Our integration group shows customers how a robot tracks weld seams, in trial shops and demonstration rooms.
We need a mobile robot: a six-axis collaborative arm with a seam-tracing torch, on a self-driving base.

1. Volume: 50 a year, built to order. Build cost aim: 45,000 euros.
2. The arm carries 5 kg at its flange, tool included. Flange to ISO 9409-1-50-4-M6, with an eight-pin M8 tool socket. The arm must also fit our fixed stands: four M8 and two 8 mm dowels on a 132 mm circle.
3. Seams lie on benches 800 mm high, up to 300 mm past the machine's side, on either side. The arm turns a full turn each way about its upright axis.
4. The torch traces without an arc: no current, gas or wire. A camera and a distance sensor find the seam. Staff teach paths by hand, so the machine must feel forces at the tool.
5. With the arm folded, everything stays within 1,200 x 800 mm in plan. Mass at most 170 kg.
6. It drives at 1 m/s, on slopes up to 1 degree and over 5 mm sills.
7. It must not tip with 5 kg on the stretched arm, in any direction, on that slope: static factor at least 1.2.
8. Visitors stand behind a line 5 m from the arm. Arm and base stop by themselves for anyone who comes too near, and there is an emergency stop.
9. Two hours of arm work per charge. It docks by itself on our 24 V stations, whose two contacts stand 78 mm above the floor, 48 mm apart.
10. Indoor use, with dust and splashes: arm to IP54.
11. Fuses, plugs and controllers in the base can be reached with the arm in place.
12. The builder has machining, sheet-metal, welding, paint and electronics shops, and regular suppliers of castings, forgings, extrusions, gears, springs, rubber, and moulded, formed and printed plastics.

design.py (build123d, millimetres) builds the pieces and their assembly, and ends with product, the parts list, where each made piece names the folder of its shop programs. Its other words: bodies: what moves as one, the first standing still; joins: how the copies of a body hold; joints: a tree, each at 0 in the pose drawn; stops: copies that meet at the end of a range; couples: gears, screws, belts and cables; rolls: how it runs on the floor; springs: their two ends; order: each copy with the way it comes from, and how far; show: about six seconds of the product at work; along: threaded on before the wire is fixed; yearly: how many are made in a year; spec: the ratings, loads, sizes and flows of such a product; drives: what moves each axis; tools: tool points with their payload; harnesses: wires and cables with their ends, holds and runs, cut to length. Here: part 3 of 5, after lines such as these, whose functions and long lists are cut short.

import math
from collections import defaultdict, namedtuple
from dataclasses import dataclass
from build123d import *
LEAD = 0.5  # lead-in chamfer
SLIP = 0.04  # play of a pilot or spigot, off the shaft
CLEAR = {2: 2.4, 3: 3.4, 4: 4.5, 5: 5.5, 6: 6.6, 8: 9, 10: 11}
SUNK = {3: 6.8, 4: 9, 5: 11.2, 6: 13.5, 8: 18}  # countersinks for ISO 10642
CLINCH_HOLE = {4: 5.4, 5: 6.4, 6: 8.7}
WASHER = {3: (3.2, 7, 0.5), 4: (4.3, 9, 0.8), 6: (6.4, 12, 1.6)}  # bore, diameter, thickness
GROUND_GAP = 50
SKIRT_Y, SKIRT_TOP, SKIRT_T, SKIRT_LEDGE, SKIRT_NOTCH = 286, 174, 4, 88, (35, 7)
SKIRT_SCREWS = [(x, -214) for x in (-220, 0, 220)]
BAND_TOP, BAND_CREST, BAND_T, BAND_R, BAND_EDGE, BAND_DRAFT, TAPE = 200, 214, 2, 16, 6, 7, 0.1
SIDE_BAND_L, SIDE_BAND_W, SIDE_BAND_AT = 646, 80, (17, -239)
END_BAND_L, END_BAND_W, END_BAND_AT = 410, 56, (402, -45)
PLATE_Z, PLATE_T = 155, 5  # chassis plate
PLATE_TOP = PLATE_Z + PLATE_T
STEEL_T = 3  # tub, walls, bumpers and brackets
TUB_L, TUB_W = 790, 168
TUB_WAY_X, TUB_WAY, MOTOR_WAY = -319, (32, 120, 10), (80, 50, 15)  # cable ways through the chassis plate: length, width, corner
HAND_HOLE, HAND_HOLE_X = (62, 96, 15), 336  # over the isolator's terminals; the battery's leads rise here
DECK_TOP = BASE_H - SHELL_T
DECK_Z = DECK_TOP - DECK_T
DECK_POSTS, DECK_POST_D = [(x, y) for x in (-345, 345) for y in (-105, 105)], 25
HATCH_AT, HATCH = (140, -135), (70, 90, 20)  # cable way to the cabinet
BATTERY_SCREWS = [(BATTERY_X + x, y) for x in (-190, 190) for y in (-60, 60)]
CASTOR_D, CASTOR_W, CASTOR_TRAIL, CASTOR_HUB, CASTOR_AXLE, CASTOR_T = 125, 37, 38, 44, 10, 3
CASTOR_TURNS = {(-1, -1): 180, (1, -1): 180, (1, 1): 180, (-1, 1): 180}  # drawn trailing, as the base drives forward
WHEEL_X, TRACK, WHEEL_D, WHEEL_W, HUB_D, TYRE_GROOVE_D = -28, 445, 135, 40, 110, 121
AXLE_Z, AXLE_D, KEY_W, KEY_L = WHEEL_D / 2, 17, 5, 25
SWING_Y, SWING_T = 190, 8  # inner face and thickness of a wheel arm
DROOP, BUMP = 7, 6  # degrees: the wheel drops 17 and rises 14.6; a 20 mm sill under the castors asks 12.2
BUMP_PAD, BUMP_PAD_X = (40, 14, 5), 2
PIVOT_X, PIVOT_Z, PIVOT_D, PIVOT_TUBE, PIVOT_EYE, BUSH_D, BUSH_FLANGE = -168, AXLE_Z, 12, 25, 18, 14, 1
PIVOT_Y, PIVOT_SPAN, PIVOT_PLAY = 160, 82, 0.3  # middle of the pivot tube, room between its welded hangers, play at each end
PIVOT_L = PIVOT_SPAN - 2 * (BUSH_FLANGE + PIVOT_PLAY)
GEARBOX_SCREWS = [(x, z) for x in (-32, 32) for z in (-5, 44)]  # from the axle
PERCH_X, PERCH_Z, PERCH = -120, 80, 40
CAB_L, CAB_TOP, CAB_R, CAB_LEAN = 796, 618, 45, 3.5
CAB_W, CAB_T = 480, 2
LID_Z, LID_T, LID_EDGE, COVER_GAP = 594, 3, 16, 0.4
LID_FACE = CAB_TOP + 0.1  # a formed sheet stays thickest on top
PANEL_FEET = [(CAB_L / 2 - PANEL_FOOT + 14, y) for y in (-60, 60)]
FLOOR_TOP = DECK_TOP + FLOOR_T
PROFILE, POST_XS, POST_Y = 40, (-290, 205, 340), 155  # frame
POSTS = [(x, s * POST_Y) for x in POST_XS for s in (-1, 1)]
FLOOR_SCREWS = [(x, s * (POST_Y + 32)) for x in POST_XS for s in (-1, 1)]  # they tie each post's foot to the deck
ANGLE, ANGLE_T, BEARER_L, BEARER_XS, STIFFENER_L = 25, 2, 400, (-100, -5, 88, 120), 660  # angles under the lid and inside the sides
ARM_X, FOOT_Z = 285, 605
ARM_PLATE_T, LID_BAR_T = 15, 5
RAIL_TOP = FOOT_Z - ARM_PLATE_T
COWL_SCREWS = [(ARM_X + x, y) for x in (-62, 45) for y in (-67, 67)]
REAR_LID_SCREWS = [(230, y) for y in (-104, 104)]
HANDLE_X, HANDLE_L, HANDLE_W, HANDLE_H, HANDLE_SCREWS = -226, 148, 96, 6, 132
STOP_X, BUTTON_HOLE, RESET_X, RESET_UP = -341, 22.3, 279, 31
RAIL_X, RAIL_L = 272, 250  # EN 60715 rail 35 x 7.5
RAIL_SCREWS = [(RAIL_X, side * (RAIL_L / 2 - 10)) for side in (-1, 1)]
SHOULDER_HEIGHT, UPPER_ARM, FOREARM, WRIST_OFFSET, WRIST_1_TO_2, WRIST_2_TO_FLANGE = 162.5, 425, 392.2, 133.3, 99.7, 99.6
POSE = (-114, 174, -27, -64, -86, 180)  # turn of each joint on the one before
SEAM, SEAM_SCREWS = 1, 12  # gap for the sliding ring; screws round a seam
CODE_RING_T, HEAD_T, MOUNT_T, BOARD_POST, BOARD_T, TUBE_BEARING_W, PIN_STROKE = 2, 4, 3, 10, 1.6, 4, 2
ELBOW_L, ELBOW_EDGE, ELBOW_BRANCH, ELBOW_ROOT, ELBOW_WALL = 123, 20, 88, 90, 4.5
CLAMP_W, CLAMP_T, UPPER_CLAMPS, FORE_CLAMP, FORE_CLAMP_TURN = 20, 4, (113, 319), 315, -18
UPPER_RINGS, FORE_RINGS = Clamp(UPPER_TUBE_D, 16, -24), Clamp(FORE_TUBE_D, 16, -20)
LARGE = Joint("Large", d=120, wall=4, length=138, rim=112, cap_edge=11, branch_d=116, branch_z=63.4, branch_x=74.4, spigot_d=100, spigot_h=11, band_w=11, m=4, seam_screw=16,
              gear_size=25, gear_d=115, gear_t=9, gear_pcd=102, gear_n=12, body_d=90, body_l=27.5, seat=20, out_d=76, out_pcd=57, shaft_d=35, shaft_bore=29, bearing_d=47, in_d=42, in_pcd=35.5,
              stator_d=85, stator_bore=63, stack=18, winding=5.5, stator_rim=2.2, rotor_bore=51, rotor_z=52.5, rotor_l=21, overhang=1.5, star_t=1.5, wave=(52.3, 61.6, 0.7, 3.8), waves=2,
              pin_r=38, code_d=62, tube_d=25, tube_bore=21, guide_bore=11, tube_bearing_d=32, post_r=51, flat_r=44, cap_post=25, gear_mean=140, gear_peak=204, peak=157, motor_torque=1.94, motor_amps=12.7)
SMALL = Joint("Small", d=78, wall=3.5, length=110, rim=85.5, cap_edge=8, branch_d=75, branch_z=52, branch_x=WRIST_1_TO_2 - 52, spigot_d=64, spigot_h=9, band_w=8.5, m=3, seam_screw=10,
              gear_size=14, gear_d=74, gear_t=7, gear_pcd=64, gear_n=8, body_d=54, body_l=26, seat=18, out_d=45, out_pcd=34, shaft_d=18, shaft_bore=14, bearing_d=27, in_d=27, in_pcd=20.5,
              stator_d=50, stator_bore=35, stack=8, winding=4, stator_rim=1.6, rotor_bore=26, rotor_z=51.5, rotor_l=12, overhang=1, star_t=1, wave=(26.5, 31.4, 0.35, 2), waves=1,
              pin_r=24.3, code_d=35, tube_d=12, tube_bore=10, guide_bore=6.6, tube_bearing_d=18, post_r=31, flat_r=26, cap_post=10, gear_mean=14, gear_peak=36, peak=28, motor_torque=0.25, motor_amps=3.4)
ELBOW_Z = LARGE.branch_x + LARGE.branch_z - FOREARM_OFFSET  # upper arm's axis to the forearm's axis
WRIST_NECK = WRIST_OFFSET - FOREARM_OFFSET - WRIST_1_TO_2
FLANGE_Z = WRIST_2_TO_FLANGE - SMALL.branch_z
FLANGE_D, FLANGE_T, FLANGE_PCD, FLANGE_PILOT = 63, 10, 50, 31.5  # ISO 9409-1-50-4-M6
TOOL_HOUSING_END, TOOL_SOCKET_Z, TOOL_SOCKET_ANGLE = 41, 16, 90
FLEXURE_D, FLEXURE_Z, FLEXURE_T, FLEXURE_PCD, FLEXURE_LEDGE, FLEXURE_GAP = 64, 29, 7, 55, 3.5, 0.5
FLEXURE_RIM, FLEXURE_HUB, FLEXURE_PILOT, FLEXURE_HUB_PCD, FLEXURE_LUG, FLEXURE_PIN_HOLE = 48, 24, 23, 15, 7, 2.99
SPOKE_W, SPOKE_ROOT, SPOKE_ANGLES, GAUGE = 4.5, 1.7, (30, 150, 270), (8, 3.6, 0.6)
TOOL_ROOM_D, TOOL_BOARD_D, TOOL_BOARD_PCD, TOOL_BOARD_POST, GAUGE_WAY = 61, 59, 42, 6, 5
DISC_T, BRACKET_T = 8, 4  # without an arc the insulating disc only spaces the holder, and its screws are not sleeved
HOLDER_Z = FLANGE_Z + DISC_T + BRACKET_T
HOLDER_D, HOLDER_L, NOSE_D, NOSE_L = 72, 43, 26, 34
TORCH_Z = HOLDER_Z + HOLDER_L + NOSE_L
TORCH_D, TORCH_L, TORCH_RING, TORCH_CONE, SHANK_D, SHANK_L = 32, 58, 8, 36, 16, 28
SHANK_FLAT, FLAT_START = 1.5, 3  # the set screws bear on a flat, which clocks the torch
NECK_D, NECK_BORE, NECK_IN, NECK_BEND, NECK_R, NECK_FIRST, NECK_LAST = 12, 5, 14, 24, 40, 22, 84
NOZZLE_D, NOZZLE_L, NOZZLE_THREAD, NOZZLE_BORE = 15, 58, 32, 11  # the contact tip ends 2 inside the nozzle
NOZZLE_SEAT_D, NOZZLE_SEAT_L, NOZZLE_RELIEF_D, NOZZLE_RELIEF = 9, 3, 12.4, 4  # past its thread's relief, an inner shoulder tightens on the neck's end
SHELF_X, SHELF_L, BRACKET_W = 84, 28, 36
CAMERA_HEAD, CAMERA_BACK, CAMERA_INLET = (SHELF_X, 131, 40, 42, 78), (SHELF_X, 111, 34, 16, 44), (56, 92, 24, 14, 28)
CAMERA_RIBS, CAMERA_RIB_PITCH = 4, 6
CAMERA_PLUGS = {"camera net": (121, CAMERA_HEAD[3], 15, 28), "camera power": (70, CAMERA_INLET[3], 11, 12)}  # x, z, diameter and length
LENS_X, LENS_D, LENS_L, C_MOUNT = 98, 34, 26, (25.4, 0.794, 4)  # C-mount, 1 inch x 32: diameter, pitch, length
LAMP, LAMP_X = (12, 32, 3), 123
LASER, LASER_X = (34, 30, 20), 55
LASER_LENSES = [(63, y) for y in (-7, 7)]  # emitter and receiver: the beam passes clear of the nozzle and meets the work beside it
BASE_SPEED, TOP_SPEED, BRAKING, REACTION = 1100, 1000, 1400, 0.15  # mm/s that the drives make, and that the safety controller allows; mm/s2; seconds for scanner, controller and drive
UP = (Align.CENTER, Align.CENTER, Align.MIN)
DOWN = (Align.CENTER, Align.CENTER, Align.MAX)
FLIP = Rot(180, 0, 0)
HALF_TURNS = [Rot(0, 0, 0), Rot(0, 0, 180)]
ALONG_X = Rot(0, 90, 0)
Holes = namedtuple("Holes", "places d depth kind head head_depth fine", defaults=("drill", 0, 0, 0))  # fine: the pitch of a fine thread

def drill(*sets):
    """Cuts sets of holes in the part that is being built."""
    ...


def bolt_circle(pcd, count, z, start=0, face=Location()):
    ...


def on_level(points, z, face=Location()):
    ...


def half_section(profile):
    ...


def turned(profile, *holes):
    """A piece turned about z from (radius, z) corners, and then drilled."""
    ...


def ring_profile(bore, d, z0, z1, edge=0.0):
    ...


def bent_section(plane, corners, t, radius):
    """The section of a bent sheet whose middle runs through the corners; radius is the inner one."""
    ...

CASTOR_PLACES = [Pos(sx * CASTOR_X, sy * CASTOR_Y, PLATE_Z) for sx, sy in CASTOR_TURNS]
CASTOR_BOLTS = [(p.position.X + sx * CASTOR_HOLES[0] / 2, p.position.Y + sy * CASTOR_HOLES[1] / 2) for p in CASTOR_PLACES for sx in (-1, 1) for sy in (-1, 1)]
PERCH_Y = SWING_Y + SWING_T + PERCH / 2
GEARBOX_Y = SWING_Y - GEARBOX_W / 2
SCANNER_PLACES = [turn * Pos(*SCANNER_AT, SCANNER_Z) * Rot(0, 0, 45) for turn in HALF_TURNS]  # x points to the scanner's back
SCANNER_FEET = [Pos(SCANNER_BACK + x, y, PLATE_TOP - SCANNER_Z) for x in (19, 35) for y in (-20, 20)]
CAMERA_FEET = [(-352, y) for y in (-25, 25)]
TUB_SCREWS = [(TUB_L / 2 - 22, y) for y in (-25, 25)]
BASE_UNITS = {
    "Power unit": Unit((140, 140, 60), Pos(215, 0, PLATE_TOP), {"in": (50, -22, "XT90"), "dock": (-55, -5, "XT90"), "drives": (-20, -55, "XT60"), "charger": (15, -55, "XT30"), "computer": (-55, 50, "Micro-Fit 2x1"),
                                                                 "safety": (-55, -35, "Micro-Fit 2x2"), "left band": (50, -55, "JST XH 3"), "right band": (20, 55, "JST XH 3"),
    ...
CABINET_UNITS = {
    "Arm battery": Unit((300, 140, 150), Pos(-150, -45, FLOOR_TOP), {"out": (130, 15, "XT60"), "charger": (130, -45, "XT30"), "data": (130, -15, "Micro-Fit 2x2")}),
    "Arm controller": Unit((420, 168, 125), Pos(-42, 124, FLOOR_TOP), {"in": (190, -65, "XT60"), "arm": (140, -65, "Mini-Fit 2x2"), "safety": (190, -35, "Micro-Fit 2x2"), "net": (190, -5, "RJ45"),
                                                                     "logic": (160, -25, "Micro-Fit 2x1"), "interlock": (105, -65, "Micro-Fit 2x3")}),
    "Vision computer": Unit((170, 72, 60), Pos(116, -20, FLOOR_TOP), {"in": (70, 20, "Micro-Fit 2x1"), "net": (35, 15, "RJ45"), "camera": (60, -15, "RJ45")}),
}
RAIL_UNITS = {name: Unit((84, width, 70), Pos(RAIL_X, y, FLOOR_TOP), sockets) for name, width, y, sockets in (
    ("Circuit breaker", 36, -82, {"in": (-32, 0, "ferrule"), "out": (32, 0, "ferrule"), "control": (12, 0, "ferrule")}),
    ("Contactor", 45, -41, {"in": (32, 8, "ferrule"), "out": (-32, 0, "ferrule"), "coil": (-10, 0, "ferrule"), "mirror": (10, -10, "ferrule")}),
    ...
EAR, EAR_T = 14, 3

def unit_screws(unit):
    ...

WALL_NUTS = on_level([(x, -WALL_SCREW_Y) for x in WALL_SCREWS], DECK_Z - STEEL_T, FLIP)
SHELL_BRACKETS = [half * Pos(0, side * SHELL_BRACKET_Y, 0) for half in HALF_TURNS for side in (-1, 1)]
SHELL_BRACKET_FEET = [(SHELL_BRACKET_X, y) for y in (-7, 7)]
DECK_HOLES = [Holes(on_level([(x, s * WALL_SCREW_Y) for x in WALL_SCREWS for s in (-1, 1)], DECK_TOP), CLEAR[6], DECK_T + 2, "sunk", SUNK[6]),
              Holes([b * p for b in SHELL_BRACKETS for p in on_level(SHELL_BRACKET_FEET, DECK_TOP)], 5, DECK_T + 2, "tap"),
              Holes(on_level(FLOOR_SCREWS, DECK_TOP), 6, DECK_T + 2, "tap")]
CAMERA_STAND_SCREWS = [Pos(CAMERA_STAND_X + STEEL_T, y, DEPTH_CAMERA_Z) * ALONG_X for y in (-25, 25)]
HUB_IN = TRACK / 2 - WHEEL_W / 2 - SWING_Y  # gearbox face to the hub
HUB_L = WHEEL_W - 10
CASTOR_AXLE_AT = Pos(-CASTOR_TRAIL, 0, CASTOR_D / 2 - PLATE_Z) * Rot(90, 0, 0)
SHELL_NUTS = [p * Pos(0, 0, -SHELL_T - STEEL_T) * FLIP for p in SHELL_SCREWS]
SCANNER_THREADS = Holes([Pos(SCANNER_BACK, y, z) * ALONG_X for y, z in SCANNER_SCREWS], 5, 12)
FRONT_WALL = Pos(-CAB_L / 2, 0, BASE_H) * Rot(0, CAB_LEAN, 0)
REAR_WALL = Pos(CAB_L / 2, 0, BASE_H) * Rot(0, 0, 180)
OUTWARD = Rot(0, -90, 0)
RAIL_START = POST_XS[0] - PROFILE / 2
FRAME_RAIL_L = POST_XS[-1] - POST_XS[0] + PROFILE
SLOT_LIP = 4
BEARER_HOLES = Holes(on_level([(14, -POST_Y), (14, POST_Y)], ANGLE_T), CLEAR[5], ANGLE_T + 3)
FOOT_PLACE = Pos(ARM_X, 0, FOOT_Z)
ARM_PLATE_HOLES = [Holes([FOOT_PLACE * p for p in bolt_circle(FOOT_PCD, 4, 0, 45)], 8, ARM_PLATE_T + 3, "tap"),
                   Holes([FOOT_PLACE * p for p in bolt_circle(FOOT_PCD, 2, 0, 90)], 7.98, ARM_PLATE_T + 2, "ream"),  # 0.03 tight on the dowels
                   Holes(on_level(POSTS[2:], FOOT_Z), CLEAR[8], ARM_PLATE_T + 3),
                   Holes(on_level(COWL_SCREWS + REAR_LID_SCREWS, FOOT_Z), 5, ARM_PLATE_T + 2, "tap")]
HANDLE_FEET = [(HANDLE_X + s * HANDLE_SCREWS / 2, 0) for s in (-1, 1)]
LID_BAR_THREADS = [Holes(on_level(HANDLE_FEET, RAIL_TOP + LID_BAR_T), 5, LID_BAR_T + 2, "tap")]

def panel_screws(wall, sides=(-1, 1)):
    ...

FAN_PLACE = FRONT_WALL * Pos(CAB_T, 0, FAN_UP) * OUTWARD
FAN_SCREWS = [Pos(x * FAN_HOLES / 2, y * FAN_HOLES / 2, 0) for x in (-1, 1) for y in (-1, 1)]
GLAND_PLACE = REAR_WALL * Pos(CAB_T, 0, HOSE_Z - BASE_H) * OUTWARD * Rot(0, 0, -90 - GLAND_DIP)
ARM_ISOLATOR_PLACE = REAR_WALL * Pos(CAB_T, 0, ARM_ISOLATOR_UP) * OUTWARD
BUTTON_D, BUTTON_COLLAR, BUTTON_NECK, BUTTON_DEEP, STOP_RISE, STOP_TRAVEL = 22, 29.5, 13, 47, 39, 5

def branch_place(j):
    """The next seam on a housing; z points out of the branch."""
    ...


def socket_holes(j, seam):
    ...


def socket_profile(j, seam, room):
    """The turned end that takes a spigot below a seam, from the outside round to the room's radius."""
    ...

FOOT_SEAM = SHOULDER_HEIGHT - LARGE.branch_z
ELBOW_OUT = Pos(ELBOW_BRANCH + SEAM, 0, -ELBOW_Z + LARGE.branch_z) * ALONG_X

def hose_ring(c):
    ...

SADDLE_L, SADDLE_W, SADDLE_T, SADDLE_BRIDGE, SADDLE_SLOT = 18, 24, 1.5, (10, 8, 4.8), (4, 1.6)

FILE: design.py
def make_lead_saddle():
    """It is bonded on a wrist's barrel, which runs along x under it, and the camera's leads are tied to its bridge."""
    barrel = Pos(0, 0, -SMALL.d / 2) * ALONG_X
    with BuildPart() as saddle:
        with BuildSketch():
            RectangleRounded(SADDLE_L, SADDLE_W, 4)
        extrude(amount=SADDLE_BRIDGE[2], both=True)
        with Locations(barrel):
            Cylinder(SMALL.d / 2 + SADDLE_T, 2 * SADDLE_L, mode=Mode.INTERSECT)
        with BuildSketch():
            RectangleRounded(*SADDLE_BRIDGE[:2], 2)
        extrude(amount=SADDLE_BRIDGE[2])
        with Locations(barrel):
            Cylinder(SMALL.d / 2, 2 * SADDLE_L, mode=Mode.SUBTRACT)
        with Locations((0, 0, SADDLE_T + 0.1)):
            Box(SADDLE_SLOT[0], SADDLE_W, SADDLE_SLOT[1], align=UP, mode=Mode.SUBTRACT)
    return saddle.part


# ================================================================ tool
HUB_TOP, LEDGE_Z = FLANGE_Z - FLANGE_T, FLEXURE_Z - FLEXURE_LEDGE
TOOL_HOUSING_PROFILE = [(r, -z) for r, z in socket_profile(SMALL, 0, TOOL_ROOM_D / 2)] + [
    (TOOL_ROOM_D / 2, LEDGE_Z), (FLEXURE_RIM / 2 + 0.5, LEDGE_Z), (FLEXURE_RIM / 2 + 0.5, FLEXURE_Z), (FLEXURE_D / 2, FLEXURE_Z), (FLEXURE_D / 2, TOOL_HOUSING_END - LEAD),
    (FLEXURE_D / 2 + LEAD, TOOL_HOUSING_END), (SMALL.branch_d / 2 - 2, TOOL_HOUSING_END), (SMALL.branch_d / 2, TOOL_HOUSING_END - 2)]
SOCKET_PITCH, SPOT_FACE, SPOT_DEPTH = 1, 12, 0.7  # M8 x 1 panel socket, IEC 61076-2-104, whose sealing shoulder seats on a spot face
TOOL_SOCKET = Rot(0, 0, TOOL_SOCKET_ANGLE) * Pos(SMALL.branch_d / 2 - SPOT_DEPTH, 0, TOOL_SOCKET_Z) * ALONG_X
SPOKES, LUG_ANGLE = [Rot(0, 0, a) for a in SPOKE_ANGLES], SPOKE_ANGLES[0] + 60
RIM_SCREWS = bolt_circle(FLEXURE_PCD, 6, LEDGE_Z, 0, FLIP)
TOOL_HOUSING_HOLES = [socket_holes(SMALL, FLIP), Holes(RIM_SCREWS, CLEAR[3], FLEXURE_LEDGE + 2),
                      Holes([TOOL_SOCKET * Pos(0, 0, SPOT_DEPTH)], 8, 12, "tap", SPOT_FACE, SPOT_DEPTH, SOCKET_PITCH)]


def make_tool_housing():
    return turned(TOOL_HOUSING_PROFILE, *TOOL_HOUSING_HOLES)


def hub_screws(z):
    return bolt_circle(FLEXURE_HUB_PCD, 3, z, LUG_ANGLE)


def hub_dowel(z):
    return bolt_circle(FLEXURE_HUB_PCD + 2, 1, z, SPOKE_ANGLES[0])


RIM_TOP = FLEXURE_Z + FLEXURE_T
FLEXURE_PROFILE = [(0, FLEXURE_Z), ((FLEXURE_D - SLIP) / 2 - LEAD, FLEXURE_Z), ((FLEXURE_D - SLIP) / 2, FLEXURE_Z + LEAD), ((FLEXURE_D - SLIP) / 2, RIM_TOP),
                   ((FLEXURE_PILOT - SLIP) / 2, RIM_TOP), ((FLEXURE_PILOT - SLIP) / 2, HUB_TOP - 0.3), ((FLEXURE_PILOT - SLIP) / 2 - 0.3, HUB_TOP), (0, HUB_TOP)]
TOOL_BOARD_POSTS = bolt_circle(TOOL_BOARD_PCD, 3, FLEXURE_Z, LUG_ANGLE, FLIP)
FLEXURE_HOLES = [Holes(bolt_circle(FLEXURE_PCD, 6, RIM_TOP) + bolt_circle(TOOL_BOARD_PCD, 3, RIM_TOP, LUG_ANGLE), 3, FLEXURE_T + 1.5, "tap"),
                 Holes(hub_screws(HUB_TOP), 5, HUB_TOP - FLEXURE_Z + 2, "tap"), Holes(hub_dowel(HUB_TOP), FLEXURE_PIN_HOLE, HUB_TOP - FLEXURE_Z + 1, "ream")]


def flexure_windows():
    """What lies between hub, spokes and rim; a lug for the tool board reaches into each window."""
    with BuildSketch() as windows:
        Circle(FLEXURE_RIM / 2)
        Circle(FLEXURE_HUB / 2, mode=Mode.SUBTRACT)
        with PolarLocations(FLEXURE_RIM / 2, len(SPOKES)):
            Rectangle(FLEXURE_RIM, SPOKE_W, mode=Mode.SUBTRACT)
        with PolarLocations(TOOL_BOARD_PCD / 2 + FLEXURE_LUG, len(SPOKES), 60):
            SlotCenterToCenter(2 * FLEXURE_LUG, FLEXURE_LUG, mode=Mode.SUBTRACT)
        fillet([v for v in windows.vertices() if min(abs(2 * Vector(v).length - d) for d in (FLEXURE_HUB, FLEXURE_RIM)) < 0.01], SPOKE_ROOT)
    return SPOKES[0] * windows.sketch


def make_flexure():
    with BuildPart() as flexure:
        revolve(half_section(FLEXURE_PROFILE), Axis.Z)
        extrude(flexure_windows(), HUB_TOP, dir=(0, 0, 1), mode=Mode.SUBTRACT)
        drill(*FLEXURE_HOLES)
    return flexure.part


GAUGE_R = (FLEXURE_HUB + FLEXURE_RIM) / 4 - 0.5
# On a spoke's back and on its flank: a gauge's place, and where its leads leave for the board
GAUGE_SEATS = [(Pos(GAUGE_R, 0, FLEXURE_Z) * FLIP, Pos(GAUGE_R, 0, FLEXURE_Z - GAUGE[2]) * FLIP),
               (Pos(GAUGE_R, SPOKE_W / 2, FLEXURE_Z + FLEXURE_T / 2) * Rot(-90, 0, 0), Pos(GAUGE_R, SPOKE_W / 2 + GAUGE[2], FLEXURE_Z + (FLEXURE_T - GAUGE[1]) / 2) * FLIP)]
GAUGES = [(spoke * seat, spoke * lead * Rot(0, 0, 90)) for spoke in SPOKES for seat, lead in GAUGE_SEATS]


def make_strain_gauge():
    """Drawn with its protective coat."""
    with BuildPart() as gauge:
        Box(*GAUGE, align=UP)
    return gauge.part


# The tool board's sockets face the wrist. In the board's own frame:
TOOL_BOARD = Pos(0, 0, FLEXURE_Z - TOOL_BOARD_POST) * FLIP
GAUGE_WAYS = [Rot(0, 0, -a) * Pos(GAUGE_R, -SPOKE_W / 3, 0) for a in SPOKE_ANGLES]
TOOL_BOARD_SCREWS = bolt_circle(TOOL_BOARD_PCD, 3, BOARD_T, -LUG_ANGLE)
GAUGE_SOCKETS = [hole * Pos(6.5, side * 3.6, 0) for hole in GAUGE_WAYS for side in (1, -1)]
BUS_SOCKET, OUTLET_SOCKET = Pos(18, 0.5, 0), Pos(-8.5, 1, 0)


def make_tool_board():
    with BuildPart() as board:
        Cylinder(TOOL_BOARD_D / 2, BOARD_T, align=UP)
        drill(Holes(TOOL_BOARD_SCREWS, 3.2, BOARD_T), Holes([p * FLIP for p in GAUGE_WAYS], GAUGE_WAY, BOARD_T))
    return board.part


FLANGE_BACK, RECESS_Z = RIM_TOP + FLEXURE_GAP, FLANGE_Z - 6
TOOL_FLANGE_PROFILE = [(0, HUB_TOP), (FLEXURE_PILOT / 2, HUB_TOP), (FLEXURE_PILOT / 2, FLANGE_BACK), (FLANGE_D / 2, FLANGE_BACK), (FLANGE_D / 2, FLANGE_Z - LEAD), (FLANGE_D / 2 - LEAD, FLANGE_Z),
                       (FLANGE_PILOT / 2 + LEAD, FLANGE_Z), (FLANGE_PILOT / 2, FLANGE_Z - LEAD), (FLANGE_PILOT / 2, RECESS_Z), (0, RECESS_Z)]
TOOL_FLANGE_HOLES = [Holes(bolt_circle(FLANGE_PCD, 4, FLANGE_Z, 45), 6, FLANGE_T + 3.5, "tap"), Holes(bolt_circle(FLANGE_PCD, 1, FLANGE_Z), 6, FLANGE_T + 3, "ream"),
                     Holes(hub_dowel(RECESS_Z), 3.03, RECESS_Z - HUB_TOP + 1, "ream"), Holes(hub_screws(RECESS_Z), CLEAR[5], RECESS_Z - HUB_TOP + 2, "sunk", SUNK[5])]


def make_tool_flange():
    return turned(TOOL_FLANGE_PROFILE, *TOOL_FLANGE_HOLES)


def make_tool_socket():
    return turned([(0, -10), (4, -10), (4, 0), (5.5, 0), (5.5, 3), (4, 3), (4, 9), (0, 9)])


PLUG_L = 26


def make_tool_plug():
    return turned([(4, 3), (5, 3), (5, 14), (4, 16), (3, PLUG_L), (0, PLUG_L), (0, 10), (4, 10)])


DISC_Z = FLANGE_Z + BRACKET_T  # the disc's spigot passes through the camera's bracket into the flange
DISC_PROFILE = [(6, FLANGE_Z - 4), (FLANGE_PILOT / 2 - 0.55, FLANGE_Z - 4), (FLANGE_PILOT / 2 - 0.05, FLANGE_Z - 3.5), (FLANGE_PILOT / 2 - 0.05, DISC_Z), (HOLDER_D / 2, DISC_Z), (HOLDER_D / 2, HOLDER_Z), (6, HOLDER_Z)]
DISC_HOLES = [Holes(bolt_circle(FLANGE_PCD, 4, HOLDER_Z, 45), CLEAR[6], DISC_T + 3), Holes(bolt_circle(FLANGE_PCD, 1, HOLDER_Z), 6.1, DISC_T + 3)]


def make_insulating_disc():
    return turned(DISC_PROFILE, *DISC_HOLES)


CAMERA_SCREWS = [Pos(SHELF_X - BRACKET_T, y, FLANGE_Z + SHELF_L - 8) * OUTWARD for y in (-10, 10)]
LASER_SCREWS = [Pos(LASER_X - 8, y, FLANGE_Z) * FLIP for y in (-8, 8)]


def make_camera_bracket():
    z, x = FLANGE_Z + BRACKET_T / 2, SHELF_X - BRACKET_T / 2
    with BuildPart() as bracket:
        extrude(bent_section(Plane.XZ, [(0, z), (x, z), (x, FLANGE_Z + SHELF_L)], BRACKET_T, 5), BRACKET_W / 2, both=True)
        with Locations((0, 0, FLANGE_Z)):
            Cylinder(HOLDER_D / 2, BRACKET_T, align=UP)
        drill(Holes(bolt_circle(FLANGE_PCD, 4, DISC_Z, 45), CLEAR[6], BRACKET_T), Holes(bolt_circle(FLANGE_PCD, 1, DISC_Z), 6.3, BRACKET_T), Holes([Pos(0, 0, DISC_Z)], FLANGE_PILOT + 0.2, BRACKET_T),
              Holes(CAMERA_SCREWS + LASER_SCREWS, CLEAR[4], BRACKET_T))
    return bracket.part


HOLDER_END = HOLDER_Z + HOLDER_L
HOLDER_PROFILE = [(3, HOLDER_Z - 10), (5.45, HOLDER_Z - 10), (5.95, HOLDER_Z - 9.5), (5.95, HOLDER_Z), (HOLDER_D / 2, HOLDER_Z), (HOLDER_D / 2, HOLDER_END - 3), (HOLDER_D / 2 - 3, HOLDER_END), (NOSE_D / 2, HOLDER_END),
                  (NOSE_D / 2, TORCH_Z), (SHANK_D / 2 + LEAD, TORCH_Z), (SHANK_D / 2, TORCH_Z - LEAD), (SHANK_D / 2, TORCH_Z - SHANK_L - 2), (3, TORCH_Z - SHANK_L - 2)]
SET_SCREWS = [Pos(0, -NOSE_D / 2, TORCH_Z - back) * Rot(90, 0, 0) for back in (8, 20)]
HOLDER_SINK = 12
HOLDER_HOLES = [Holes(bolt_circle(FLANGE_PCD, 4, HOLDER_END, 45), CLEAR[6], HOLDER_L + 3, "counter", 11, HOLDER_SINK), Holes(SET_SCREWS, 5, 7, "tap"),
                Holes(bolt_circle(FLANGE_PCD, 1, HOLDER_Z, 0, FLIP), 6.03, 9, "ream")]


def make_torch_holder():
    return turned(HOLDER_PROFILE, *HOLDER_HOLES)


TORCH_END = TORCH_L + TORCH_RING + TORCH_CONE
RING_BORE, RING_SEAT = 20, 20.08  # the seat is knurled
TORCH_PROFILE = [(4, -SHANK_L), (SHANK_D / 2 - 1, -SHANK_L), ((SHANK_D - SLIP) / 2, 1 - SHANK_L), ((SHANK_D - SLIP) / 2, 0), (TORCH_D / 2 - 2, 0), (TORCH_D / 2, 2), (TORCH_D / 2, TORCH_L), (RING_SEAT / 2, TORCH_L),
                 (RING_SEAT / 2, TORCH_L + TORCH_RING), (NECK_D / 2 + 2, TORCH_END), (NECK_D / 2 + 0.05, TORCH_END), (NECK_D / 2 + 0.05, TORCH_END - NECK_IN), (4, TORCH_END - NECK_IN)]
TORCH_RING_PROFILE = ring_profile(RING_BORE, TORCH_D, TORCH_L, TORCH_L + TORCH_RING, 0.8)


NECK_PIN, NECK_PIN_L = Pos(NECK_D / 2, 0, NECK_IN / 2) * ALONG_X, 6  # it clocks the bend to the shank's flat
TORCH_PIN_HOLE = Holes([Pos(0, 0, TORCH_END - NECK_IN) * NECK_PIN * Pos(0, 0, 2.5)], 1.98, 4, "ream")


def make_torch_body():
    with BuildPart() as body:
        revolve(half_section(TORCH_PROFILE), Axis.Z)
        with Locations((0, SHANK_FLAT - SHANK_D / 2, -FLAT_START)):
            Box(SHANK_D, SHANK_D, SHANK_L, align=(Align.CENTER, Align.MAX, Align.MAX), mode=Mode.SUBTRACT)
        drill(TORCH_PIN_HOLE)
    return body.part


def make_torch_ring():
    return turned(TORCH_RING_PROFILE)


NECK_STRAIGHT = NECK_IN + NECK_FIRST

NECK_TIP = Pos(NECK_R, 0, NECK_STRAIGHT) * Rot(0, NECK_BEND, 0) * Pos(-NECK_R, 0, NECK_LAST)
TIP_THREAD, TIP_RELIEF, TIP_ROOT, NECK_PIN_HOLE = 8, 2, 4.6, 2.05


def make_torch_neck():
    with BuildPart() as neck:
        with BuildLine(Plane.XZ):
            first = Line((0, 0), (0, NECK_STRAIGHT))
            bend = JernArc(first @ 1, (0, 1), NECK_R, -NECK_BEND)
            Line(bend @ 1, (NECK_TIP.position.X, NECK_TIP.position.Z))
        with BuildSketch():
            Circle(NECK_D / 2)
            Circle(NECK_BORE / 2, mode=Mode.SUBTRACT)
        sweep()
        drill(Holes([NECK_TIP], 6, TIP_THREAD + 2), Holes([NECK_PIN], NECK_PIN_HOLE, NECK_D / 2))
    return neck.part


NOZZLE_END = NOZZLE_L - NOZZLE_THREAD
NOZZLE_PROFILE = [(NECK_D / 2, -NOZZLE_THREAD), (NOZZLE_D / 2 - LEAD, -NOZZLE_THREAD), (NOZZLE_D / 2, LEAD - NOZZLE_THREAD), (NOZZLE_D / 2, NOZZLE_END - 6), (NOZZLE_D / 2 - 1, NOZZLE_END), (NOZZLE_BORE / 2, NOZZLE_END),
                  (NOZZLE_BORE / 2, NOZZLE_SEAT_L), (NOZZLE_SEAT_D / 2, NOZZLE_SEAT_L), (NOZZLE_SEAT_D / 2, 0), (NOZZLE_RELIEF_D / 2, 0), (NOZZLE_RELIEF_D / 2, -NOZZLE_RELIEF), (NECK_D / 2, -NOZZLE_RELIEF)]
TIP_PROFILE = [(0.75, -TIP_THREAD), (2.4, -TIP_THREAD), (3, 0.6 - TIP_THREAD), (3, -TIP_RELIEF), (TIP_ROOT / 2, -TIP_RELIEF), (TIP_ROOT / 2, 0), (3.5, 0), (3.5, 20), (2, 24), (0.75, 24)]


def make_nozzle():
    return turned(NOZZLE_PROFILE)


def make_contact_tip():
    return turned(TIP_PROFILE)


CAMERA_THREADS = Holes([p * Pos(0, 0, -BRACKET_T) for p in CAMERA_SCREWS], 4, 9)
LASER_THREADS = Holes([p * Pos(0, 0, -BRACKET_T) for p in LASER_SCREWS], 4, 9)
LENS_PLACE = Pos(LENS_X, 0, CAMERA_HEAD[4])


def camera_block(x0, x1, width, z0, z1):
    with BuildPart() as block:
        with Locations((x0, 0, z0)):
            Box(x1 - x0, width, z1 - z0, align=(Align.MIN, Align.CENTER, Align.MIN))
        fillet(block.edges().filter_by(Axis.Z), 4)
        chamfer(block.edges().group_by(Axis.Z)[0], 1.5)
    return block.part


def make_camera():
    x0, x1, width, z0, z1 = CAMERA_HEAD
    with BuildPart() as camera:
        for block in (CAMERA_HEAD, CAMERA_BACK, CAMERA_INLET):
            add(camera_block(*block))
        with Locations(*[((x0 + x1) / 2, side * width / 2, z0 + CAMERA_RIB_PITCH * (k + 1.5)) for side in (-1, 1) for k in range(CAMERA_RIBS)]):
            Box(x1 - x0 - 14, 3, CAMERA_RIB_PITCH / 2, mode=Mode.SUBTRACT)  # cooling ribs
        with BuildSketch(Plane.XY.offset(z1)):  # lamp over the lens
            with Locations((LAMP_X, 0)):
                RectangleRounded(*LAMP[:2], 3)
        extrude(amount=LAMP[2])
        for x, z, d, length in CAMERA_PLUGS.values():  # coupling nut, grip and tail
            with Locations(Pos(x, 0, z) * FLIP):
                Cylinder(d / 2, 0.35 * length, align=UP)
                Cylinder(d / 2 - 1.5, 0.8 * length, align=UP)
                Cylinder(d / 4, length, align=UP)
        drill(CAMERA_THREADS, Holes([LENS_PLACE], C_MOUNT[0], C_MOUNT[2] + 1))
    return camera.part


def make_lens():
    """From the mount forward: iris ring, focus ring and hood."""
    r, mount = LENS_D / 2, C_MOUNT[0] / 2
    return turned([(0, -C_MOUNT[2]), (mount, -C_MOUNT[2]), (mount, 0), (r - 3, 0), (r - 3, 3), (r - 1, 3), (r - 1, 8), (r - 2.5, 8), (r - 2.5, 10), (r - 1, 10), (r - 1, 16), (r, 17),
                   (r, LENS_L), (r - 2, LENS_L), (r - 5, LENS_L - 3), (0, LENS_L - 3)])


def make_laser_sensor():
    face = DISC_Z + LASER[2]
    with BuildPart() as sensor:
        with Locations((LASER_X, 0, DISC_Z)):
            Box(*LASER, align=UP)
        chamfer(sensor.edges().filter_by(Axis.Z), 2)
        with Locations((LASER_LENSES[0][0], 0, face)):
            Box(11, LASER[1] - 6, 2, mode=Mode.SUBTRACT)  # window
        drill(LASER_THREADS, Holes(on_level(LASER_LENSES, face), 7, 2))
    return sensor.part


# ================================================================ standard parts
def socket_head(profile, key, top, depth):
    with BuildPart() as screw:
        revolve(half_section(profile), Axis.Z)
        with BuildSketch(Plane.XY.offset(top)):
            RegularPolygon(key / 2, 6, major_radius=False)
        extrude(amount=-depth, mode=Mode.SUBTRACT)
    return screw.part


def shank(d, length):
    return [(0, -length), (0.4 * d, -length), (d / 2, 0.1 * d - length)]


def make_cap_screw(d, length):
    head, key = {2: (3.8, 1.5), 3: (5.5, 2.5), 4: (7, 3), 5: (8.5, 4), 6: (10, 5), 8: (13, 6), 10: (16, 8)}[d]
    return socket_head(shank(d, length) + [(d / 2, 0), (head / 2, 0), (head / 2, d), (0, d)], key, d, d / 2)


def make_button_screw(d, length):
    return socket_head(shank(d, length) + [(d / 2, 0), (0.95 * d, 0), (0.86 * d, 0.22 * d), (0.45 * d, 0.55 * d), (0, 0.55 * d)], {3: 2, 4: 2.5, 5: 3}[d], 0.55 * d, 0.35 * d)


def make_sunk_screw(d, length):
    return socket_head(shank(d, length) + [(d / 2, -0.62 * d), (1.12 * d, 0), (0, 0)], {3: 2, 4: 2.5, 5: 3, 6: 4, 8: 5}[d], 0, 0.4 * d)


def make_set_screw(d, length):
    return socket_head(shank(d, length) + [(d / 2, 0), (0, 0)], d / 2, 0, 0.4 * d)


def make_hexagon_bolt(d, length):
    with BuildPart() as bolt:
        with BuildSketch():
            RegularPolygon(6.5, 6, major_radius=False)
        extrude(amount=5.3)
        Cylinder(d / 2, length, align=DOWN)
    return bolt.part


def make_nut(d, flats, height, insert=0.0):
    with BuildPart() as nut:
        with BuildSketch():
            RegularPolygon(flats / 2, 6, major_radius=False, rotation=30)
        extrude(amount=height)
        Cylinder(flats / 2 - 0.5, height + insert, align=UP)
        Cylinder(d / 2, height + insert, align=UP, mode=Mode.SUBTRACT)
    return nut.part


def make_standoff(d, length, stud, socket):
    with BuildPart() as standoff:
        with BuildSketch():
            RegularPolygon({3: 2.5, 5: 4}[d], 6, major_radius=False)
        extrude(amount=length)
        Cylinder(d / 2, stud, align=DOWN)
        drill(Holes([Pos(0, 0, length)], d, socket))
    return standoff.part


def make_sleeve(bore, d, length):
    return turned(ring_profile(bore, d, 0, length))


def make_dowel(d, length):
    r = d / 2 + 0.006  # m6
    return turned([(0, 0), (r - LEAD, 0), (r, LEAD), (r, length - LEAD), (r - LEAD, length), (0, length)])


def make_clinch_nut(d):
    (body, height), hole = {4: (7.9, 2), 5: (8.7, 2), 6: (11, 4)}[d], CLINCH_HOLE[d]
    return turned([(d / 2, -0.9), (hole / 2, -0.9), (hole / 2, 0), (body / 2, 0), (body / 2, height), (d / 2, height)])


# ================================================================ frames of the arm; each joint's frame is that of its housing
def turn(k):
    return Rot(0, 0, POSE[k - 1])


J1 = FOOT_PLACE * Pos(0, 0, FOOT_SEAM) * turn(1)
J2 = J1 * branch_place(LARGE) * turn(2)
J3 = J2 * Pos(UPPER_ARM, 0, 0) * Rot(0, 0, 180)
ELBOW = J3 * turn(3)
J4 = ELBOW * Pos(FOREARM, 0, LARGE.branch_z - ELBOW_Z + SMALL.branch_z) * Rot(0, 180, 0)
J5 = J4 * turn(4) * Pos(0, 0, -WRIST_NECK) * branch_place(SMALL).inverse()
J6 = J5 * turn(5) * branch_place(SMALL).inverse()
TOOL = J6 * turn(6) * FLIP
TORCH = TOOL * Pos(0, 0, TORCH_Z)
NECK = TORCH * Pos(0, 0, TORCH_END - NECK_IN)
Axle = namedtuple("Axle", "size frame out_frame case out")  # case, out: the bodies that carry housing and output
AXES = {"J1 base": Axle(LARGE, J1, J1 * turn(1).inverse(), "shoulder", "base"),
        "J2 shoulder": Axle(LARGE, J2, J1 * branch_place(LARGE), "upper arm", "shoulder"),
        "J3 elbow": Axle(LARGE, J3, ELBOW, "upper arm", "forearm"),
        "J4 wrist 1": Axle(SMALL, J4, J4 * turn(4), "forearm", "wrist 1"),
        "J5 wrist 2": Axle(SMALL, J5, J5 * turn(5), "wrist 1", "wrist 2"),
        "J6 wrist 3": Axle(SMALL, J6, J6 * turn(6), "wrist 2", "tool")}
LINKS = ["base", "shoulder", "upper arm", "forearm", "wrist 1", "wrist 2", "tool"]
UPPER_CLAMP_PLACES = [J2 * Pos(along, 0, LARGE.branch_z) * ALONG_X * Rot(0, 0, -90) * face for along, face in zip(UPPER_CLAMPS, (Location(), FLIP))]
FORE_CLAMP_PLACE = ELBOW * ELBOW_OUT * Pos(0, 0, FORE_CLAMP - ELBOW_BRANCH - SEAM) * Rot(0, 0, FORE_CLAMP_TURN)
# A saddle on each wrist's barrel: angle from the branch, and distance from the seam
SADDLES = {name: AXES[name].frame * Rot(0, 0, angle) * Pos(SMALL.d / 2, 0, z) * ALONG_X for name, (angle, z) in zip(list(AXES)[3:], ((90, 50), (90, 45), (105, 48)))}
HOSE_RINGS = {"Upper arm hose clamp-1": UPPER_CLAMP_PLACES[0] * hose_ring(UPPER_RINGS), "Upper arm hose clamp-2": UPPER_CLAMP_PLACES[1] * hose_ring(UPPER_RINGS),
              "Forearm hose clamp-1": FORE_CLAMP_PLACE * hose_ring(FORE_RINGS)}

# ================================================================ copies, in the order of assembly
places, bodies, threads = defaultdict(list), defaultdict(list, {link: [] for link in LINKS}), {}
order, joins, joints, couples, drives, stops, springs = [], [], [], [], [], [], []
benches = [order]
HERE = Location()


def point(place, x=0, y=0, z=0):
    return [round(v, 3) for v in (place * Pos(x, y, z)).position]


def way(place, x=0, y=0, z=1):
    return [round(v, 6) for v in ((place * Pos(x, y, z)).position - place.position).normalized()]


def copy(piece, place, body="base"):
    places[piece].append(place)
    bodies[body].append(name := f"{piece}-{len(places[piece])}")
    return name


def step(names, come=(0, 0, 1), travel=60, **how):
    benches[-1].append({"put": names, **(how or {"from": list(come), "travel": travel})})
    return names


def put(piece, place=HERE, body="base", come=(0, 0, 1), travel=60, join=None, **how):
    """One copy in a step of its own; join: (other copy, kind)."""
    name, = step([copy(piece, place, body)], come, travel, **how)
    if join:
        joins.append([name, *join])
    return name


def fasten(piece, spots, body="base", travel=30):
    """Screws, nuts and posts, each down its own z; those that come the same way share a step."""
    steps = defaultdict(list)
    for spot in spots:
        steps[tuple(way(spot))].append(copy(piece, spot, body))
    return [name for come, names in steps.items() for name in step(names, come, travel)]


def open_group():
    benches.append([])


def close_group(name, come=(0, 0, 1), travel=60):
    steps = benches.pop()
    benches[-1].append({"group": name, "steps": steps})
    step(["@" + name], come, travel)


def hinge(name, on, moves, place, **more):
    joints.append({"name": name, "type": "hinge", "on": on, "moves": moves, "at": point(place), "axis": way(place), **more})


def across(side, x, y, z):
    """A place on the left (-1) or right (1) whose z points outward and whose y points up."""
    return Pos(x, side * y, z) * Rot(90, 0, 0) * Rot(0, 180 * (side > 0), 0)


def flat_across(side, x, y, z):
    """The place of an upright plate, SWING_T thick, whose inner face is y from the middle."""
    return Pos(x, y + SWING_T if side > 0 else -y, z) * Rot(90, 0, 0)


SIDES = {"left": -1, "right": 1}

# ---------------------------------------------------------------- chassis, MIG welded
chassis = put("Chassis plate")
put("Tub", come=(0, 0, -1), join=(chassis, "weld"))
for half in HALF_TURNS:
    open_group()
    chassis_wall = put("Chassis wall", half, join=(chassis, "weld"))
    joins += [[nut, chassis_wall, "press"] for nut in fasten("Clinch nut M6", [half * p for p in WALL_NUTS])]
    close_group(chassis_wall.lower())
    put("Bumper", half, come=way(half, -1, 0, 0), travel=110, join=(chassis, "weld"))
for side in SIDES.values():
    put("Inner hanger", flat_across(side, PIVOT_X, PIVOT_Y - PIVOT_SPAN / 2 - SWING_T, PIVOT_Z), come=(0, 0, -1), join=(chassis, "weld"))
    put("Outer hanger", flat_across(side, PIVOT_X, PIVOT_Y + PIVOT_SPAN / 2, PIVOT_Z), come=(0, 0, -1), join=(chassis, "weld"))
put("Tub grommet", Pos(TUB_WAY_X, 0, PLATE_Z), in_place="wound")
put("Battery grommet", Pos(HAND_HOLE_X, 0, PLATE_Z), in_place="wound")
for side in SIDES.values():
    put("Motor grommet", Pos(WHEEL_X, side * GEARBOX_Y, PLATE_Z), in_place="wound")

# ---------------------------------------------------------------- sprung drives
DROOP_NUT_Z = PIVOT_Z + (PERCH_Z - PIVOT_Z) / math.cos(math.radians(DROOP)) - (PERCH_X - PIVOT_X + 6.5) * math.tan(math.radians(DROOP))
for label, side in SIDES.items():
    arm_body, wheel_body, out = f"{label} wheel arm", f"{label} wheel", (0, side, 0)
    pivot, axle = across(side, PIVOT_X, PIVOT_Y, PIVOT_Z), across(side, WHEEL_X, SWING_Y, AXLE_Z)
    hub_place = axle * Pos(0, 0, HUB_IN) * Rot(0, 0, 180 * (side > 0))
    guide = Pos(PERCH_X, side * PERCH_Y, 0)
    pad = put("Bump pad", Pos(BUMP_PAD_X, side * (SWING_Y + SWING_T / 2), PLATE_Z - BUMP_PAD[2]), come=(0, 0, -1), join=(chassis, "glue"))
    fasten("Hexagon bolt M8x100", [guide * Pos(0, 0, PLATE_TOP)], travel=110)
    fasten("Nut M8", [guide * Pos(0, 0, PLATE_Z) * FLIP], travel=110)
    spring = put("Wheel spring", guide * Pos(0, 0, PERCH_Z + SWING_T), come=(0, 0, -1), travel=110)
    open_group()
    arm = put("Wheel arm", flat_across(side, WHEEL_X, SWING_Y, AXLE_Z), arm_body)
    tube = put("Pivot tube", pivot, arm_body, (0, -side, 0), join=(arm, "weld"))
    perch = put("Spring perch", Pos(PERCH_X, side * PERCH_Y, PERCH_Z), arm_body, out, join=(arm, "weld"))
    for end in (pivot, pivot * FLIP):
        put("Pivot bush", end * Pos(0, 0, PIVOT_L / 2), arm_body, way(end), join=(tube, "press"))
    motor_place = Pos(WHEEL_X, side * SWING_Y, AXLE_Z) * Rot(90, 0, 0)
    gearmotor = step([copy(f"{label.title()} gearmotor", motor_place, arm_body), copy("Gearmotor shaft", hub_place, wheel_body)], (0, -side, 0))
    fasten("Countersunk screw M6x20", [axle * p for p in on_level(GEARBOX_SCREWS, SWING_T)], arm_body)
    put("Wheel key", hub_place * Pos(AXLE_D / 2 - 0.5, 0, 2), wheel_body, (1, 0, 0), 10)
    open_group()
    hub = put("Wheel hub", hub_place, wheel_body)
    put("Tyre", hub_place, wheel_body, out, join=(hub, "glue"))
    close_group(wheel_body, out)
    fasten("Wheel washer", [hub_place * Pos(0, 0, HUB_L)], wheel_body)
    fasten("Lock washer M6", [hub_place * Pos(0, 0, HUB_L + 2)], wheel_body)
    fasten("Cap screw M6x16", [hub_place * Pos(0, 0, HUB_L + 2 + WASHER[6][2])], wheel_body)  # it only holds the hub on; the key takes the torque
    close_group(f"{label} drive", (0, 0, -1), 140)
    fasten("Pivot screw", [pivot * Pos(0, 0, PIVOT_SPAN / 2 + SWING_T)], travel=115)
    put("Nut M10", pivot * FLIP * Pos(0, 0, PIVOT_SPAN / 2 + SWING_T), path=[[0, -12 * side, 0], [0, 0, -PIVOT_Z]])  # locks it against the inner hanger
    nut, = fasten("Lock nut M8", [guide * Pos(0, 0, DROOP_NUT_Z) * FLIP])
    hinge(f"{label} suspension", "base", arm_body, Pos(PIVOT_X, side * PIVOT_Y, PIVOT_Z) * Rot(90, 0, 0), range=[-DROOP, BUMP])
    stops += [{"joint": f"{label} suspension", "at": -DROOP, "between": [perch, nut]}, {"joint": f"{label} suspension", "at": BUMP, "between": [arm, pad]}]
    springs.append({"copy": spring, "from": ["base", point(guide, z=PLATE_Z)], "to": [arm_body, point(guide, z=PERCH_Z + SWING_T)]})
    hinge(wheel_body, arm_body, wheel_body, Pos(WHEEL_X, side * GEARBOX_Y, AXLE_Z) * Rot(90, 0, 0))
    drives.append({"joint": wheel_body, "by": gearmotor, "rated": 12, "peak": 30, "speed": round(math.degrees(BASE_SPEED / AXLE_Z)), "brake": True})

for n, (place, swivel) in enumerate(zip(CASTOR_PLACES, CASTOR_TURNS.values()), 1):
    fork = place * Rot(0, 0, swivel)
    step([copy("Castor plate", place), copy("Castor fork", fork, f"castor fork {n}"), copy("Castor wheel", fork * CASTOR_AXLE_AT, f"castor wheel {n}")], (0, 0, -1))
    hinge(f"castor swivel {n}", "base", f"castor fork {n}", fork)
    hinge(f"castor wheel {n}", f"castor fork {n}", f"castor wheel {n}", fork * CASTOR_AXLE_AT)
fasten("Cap screw M8x20", on_level(CASTOR_BOLTS, PLATE_TOP))
for k, (x, y) in enumerate(CASTOR_BOLTS[:4]):  # the nuts come up beside the wheels, inside the bumper, and then in sideways
    aside = Vector(x, y, PLATE_Z) - CASTOR_PLACES[0].position
    step([copy("Lock nut M8", p) for p in on_level(CASTOR_BOLTS[k::4], PLATE_Z - CASTOR_T, FLIP)], path=[[0, 0, -13], [0.8 * aside.X, 0, 0], [0, 0, -PLATE_Z]])

# ---------------------------------------------------------------- base electrics and covers
put("Base battery", come=(1, 0, 0), travel=TUB_L)
fasten("Button screw M5x12", on_level(BATTERY_SCREWS, GROUND_GAP, FLIP))
for piece, half in zip(("Isolator", "Charging contacts"), HALF_TURNS):
    put(piece, half, come=way(half, 1, 0, 0))
    fasten("Button screw M5x12", [half * p for p in on_level(TUB_SCREWS, GROUND_GAP, FLIP)])
for piece, unit in BASE_UNITS.items():
    put(piece, unit.place, travel=200)
    fasten("Button screw M5x8", [p * Pos(0, 0, EAR_T) for p in unit_screws(unit)])
for n, place in enumerate(SCANNER_PLACES, 1):
    open_group()
    put("Scanner bracket", place)
    put("Safety scanner", place, come=way(place, -1, 0, 0))
    fasten("Button screw M5x12", [place * p * Pos(0, 0, STEEL_T) for p in SCANNER_THREADS.places])
    close_group(f"scanner {n}")
    fasten("Washer M4", [place * p * Pos(0, 0, STEEL_T) for p in SCANNER_FEET])
    fasten("Button screw M4x8", [place * p * Pos(0, 0, STEEL_T + WASHER[4][2]) for p in SCANNER_FEET])
open_group()
put("Camera stand")
put("Depth camera", come=(-1, 0, 0))
fasten("Button screw M5x12", CAMERA_STAND_SCREWS)
close_group("depth camera")
fasten("Button screw M5x8", on_level(CAMERA_FEET, PLATE_TOP + STEEL_T))
for x, y in DECK_POSTS:
    put("Deck post", Pos(x, y, PLATE_TOP))
fasten("Cap screw M10x25", on_level(DECK_POSTS, PLATE_Z, FLIP))
# Cable ties on stuck-on mounts: place, the copy under it, and the bundle's diameter
TIE_MOUNTS = {"left light": (Pos(272, -138, PLATE_TOP) * Rot(0, 0, 90), chassis, 3), "rear light": (Pos(330, 70, PLATE_TOP) * Rot(0, 0, 30), chassis, 3),
              **{f"right light {n}": (Pos(x, 178, PLATE_TOP), chassis, 3) for n, x in enumerate((-205, -90, 36, 188), 1)},
              **{f"dock {n}": (Pos(x, -15, PLATE_TOP), chassis, 9) for n, x in enumerate((-200, 30), 1)},
              "front light": (Pos(-150, 20, PLATE_TOP), chassis, 3), "computer": (Pos(20, 55, PLATE_TOP), chassis, 3.5), "safety": (Pos(20, -55, PLATE_TOP), chassis, 5)}
ARM_TIE_MOUNT = (Pos(ARM_X - 75, 15, RAIL_TOP) * FLIP, "Arm plate-1", 4.5)
for place, ground, _ in TIE_MOUNTS.values():
    put("Tie mount", place, join=(ground, "glue"), path=[[0, 0, 100], [0, -40, 0], [0, 0, 120]])
SIDE_BANDS = [half * Pos(*SIDE_BAND_AT, SKIRT_TOP) for half in HALF_TURNS]
END_BANDS = [half * Pos(*END_BAND_AT, PLATE_TOP) * Rot(0, 0, 90) for half in HALF_TURNS]
for half, side_band, end_band in zip(HALF_TURNS, SIDE_BANDS, END_BANDS):
    fasten("Skirt spacer", [half * p for p in on_level(SKIRT_SCREWS, PLATE_TOP)])
    skirt = put("Side skirt", half, come=way(half, 0, -1, 0), travel=100)
    fasten("Button screw M5x20", [half * p for p in on_level(SKIRT_SCREWS, SKIRT_TOP)])
    for kind, place, ground, lift in (("Side", side_band, skirt, 9), ("End", end_band, chassis, 16)):  # the glue of both is adhesive tape
        put(f"{kind} LED strip", place, join=(ground, "glue"))
        put(f"{kind} light band", place * Pos(0, 0, TAPE), join=(ground, "glue"), path=[[0, 0, lift], [110 * v for v in way(place, 0, -1, 0)]])

# ---------------------------------------------------------------- deck and cabinet
open_group()
put("Deck")
for n, place in enumerate(SHELL_BRACKETS, 1):
    open_group()
    bracket = put("Shell bracket", place)
    joins += [[nut, bracket, "press"] for nut in fasten("Clinch nut M5", [place * p for p in SHELL_NUTS])]
    close_group(f"shell bracket {n}", (0, 0, -1))
fasten("Button screw M5x10", [b * p for b in SHELL_BRACKETS for p in on_level(SHELL_BRACKET_FEET, DECK_Z - STEEL_T, FLIP)])
close_group("deck", travel=130)
fasten("Countersunk screw M6x16", DECK_HOLES[0].places)
open_group()
put("Cabinet floor")
put("Hatch grommet", Pos(*HATCH_AT, DECK_TOP), in_place="wound")
for piece, unit in CABINET_UNITS.items():
    put(piece, unit.place, travel=220)
    fasten("Button screw M5x10", [p * Pos(0, 0, EAR_T) for p in unit_screws(unit)])
din_rail = put("Mounting rail", Pos(RAIL_X, 0, FLOOR_TOP))
fasten("Button screw M5x8", on_level(RAIL_SCREWS, FLOOR_TOP + 1))
for piece, unit in RAIL_UNITS.items():
    put(piece, unit.place, come=(0, 1, 0), travel=260, join=(din_rail, "clamp"))
step([copy("Frame post", p) for p in on_level(POSTS, FLOOR_TOP)], travel=160)
fasten("Cap screw M8x25", on_level(POSTS, DECK_TOP, FLIP))
close_group("cabinet frame")
fasten("Cap screw M10x35", on_level(DECK_POSTS, FLOOR_TOP), travel=40)
fasten("Washer M6", on_level(FLOOR_SCREWS, FLOOR_TOP))
fasten("Cap screw M6x16", on_level(FLOOR_SCREWS, FLOOR_TOP + WASHER[6][2]))
for piece, wall, half in (("Rear panel", REAR_WALL, HALF_TURNS[0]), ("Front panel", FRONT_WALL, HALF_TURNS[1])):
    open_group()
    panel = put(piece)
    joins += [[nut, panel, "press"] for nut in fasten("Clinch nut M4", [p * Pos(0, 0, -2 * CAB_T) * FLIP for p in panel_screws(wall)])]
    if wall is REAR_WALL:
        fasten("Hose gland", [GLAND_PLACE])
        fasten("Gland nut", [GLAND_PLACE * Pos(0, 0, -CAB_T) * FLIP])
        fasten("Arm isolator", [ARM_ISOLATOR_PLACE])
        put("Button nut", ARM_ISOLATOR_PLACE * Pos(0, 0, -CAB_T), come=(-1, 0, 0))
        put("Arm isolator contacts", ARM_ISOLATOR_PLACE, come=(-1, 0, 0))
    else:
        put("Fan", FAN_PLACE * Pos(0, 0, -CAB_T), come=way(FAN_PLACE, z=-1))
        fasten("Button screw M4x10", [FAN_PLACE * p for p in FAN_SCREWS])
    close_group(piece.lower())
    fasten("Button screw M5x8", [half * p for p in on_level(PANEL_FEET, FLOOR_TOP + CAB_T)])
step([copy("Frame rail", Pos(RAIL_START, side * POST_Y, RAIL_TOP - PROFILE / 2) * ALONG_X) for side in (-1, 1)])
BEARERS = [Pos(x, 0, RAIL_TOP) for x in BEARER_XS]
BEARER_SCREWS = [bearer * p for bearer in BEARERS for p in BEARER_HOLES.places]
step([copy("Slot nut M5", p * Pos(0, 0, -ANGLE_T - SLOT_LIP)) for p in BEARER_SCREWS], (1, 0, 0), FRAME_RAIL_L)
arm_plate = put("Arm plate")
put("Arm grommet", Pos(ARM_X, 0, RAIL_TOP), in_place="wound")
put("Tie mount", ARM_TIE_MOUNT[0], join=(arm_plate, "glue"), path=[[0, 0, -10], [-80, 0, 0], [0, 0, 80]])
fasten("Cap screw M8x75", on_level(POSTS[2:], FOOT_Z), travel=85)
put("Lid bar")
fasten("Cap screw M8x65", on_level(POSTS[:2], RAIL_TOP + LID_BAR_T), travel=75)
step([copy("Lid bearer", p) for p in BEARERS])
fasten("Button screw M5x12", BEARER_SCREWS)
joins += [[pin, arm_plate, "press"] for pin in fasten("Dowel 8x20", [p * Pos(0, 0, -12) for p in ARM_PLATE_HOLES[1].places])]
fasten("Standoff M5x20", LID_BAR_THREADS[0].places)
fasten("Lid spacer", on_level(REAR_LID_SCREWS, FOOT_Z))
fasten("Standoff M5x80", on_level(COWL_SCREWS, FOOT_Z))
put("Rear lid", travel=110)
fasten("Button screw M5x25", on_level(REAR_LID_SCREWS, LID_FACE))
STOP_PLACE = Pos(STOP_X, 0, LID_FACE)
open_group()
put("Lid")
step([copy("Stop button", STOP_PLACE), copy("Stop button head", STOP_PLACE, "stop head")])
put("Button nut", Pos(STOP_X, 0, CAB_TOP - LID_T), come=(0, 0, -1))
put("Stop contacts", STOP_PLACE, come=(0, 0, -1))
close_group("lid", travel=160)
joints.append({"name": "stop button", "type": "slide", "on": "base", "moves": "stop head", "at": point(STOP_PLACE), "axis": [0, 0, -1], "range": [0, STOP_TRAVEL]})
put("Lid handle", Pos(HANDLE_X, 0, LID_FACE))
fasten("Button screw M5x16", on_level(HANDLE_FEET, LID_FACE + HANDLE_H))

# ---------------------------------------------------------------- arm, built and tested on the bench
fitted = {}  # each joint's electric parts, for the wiring
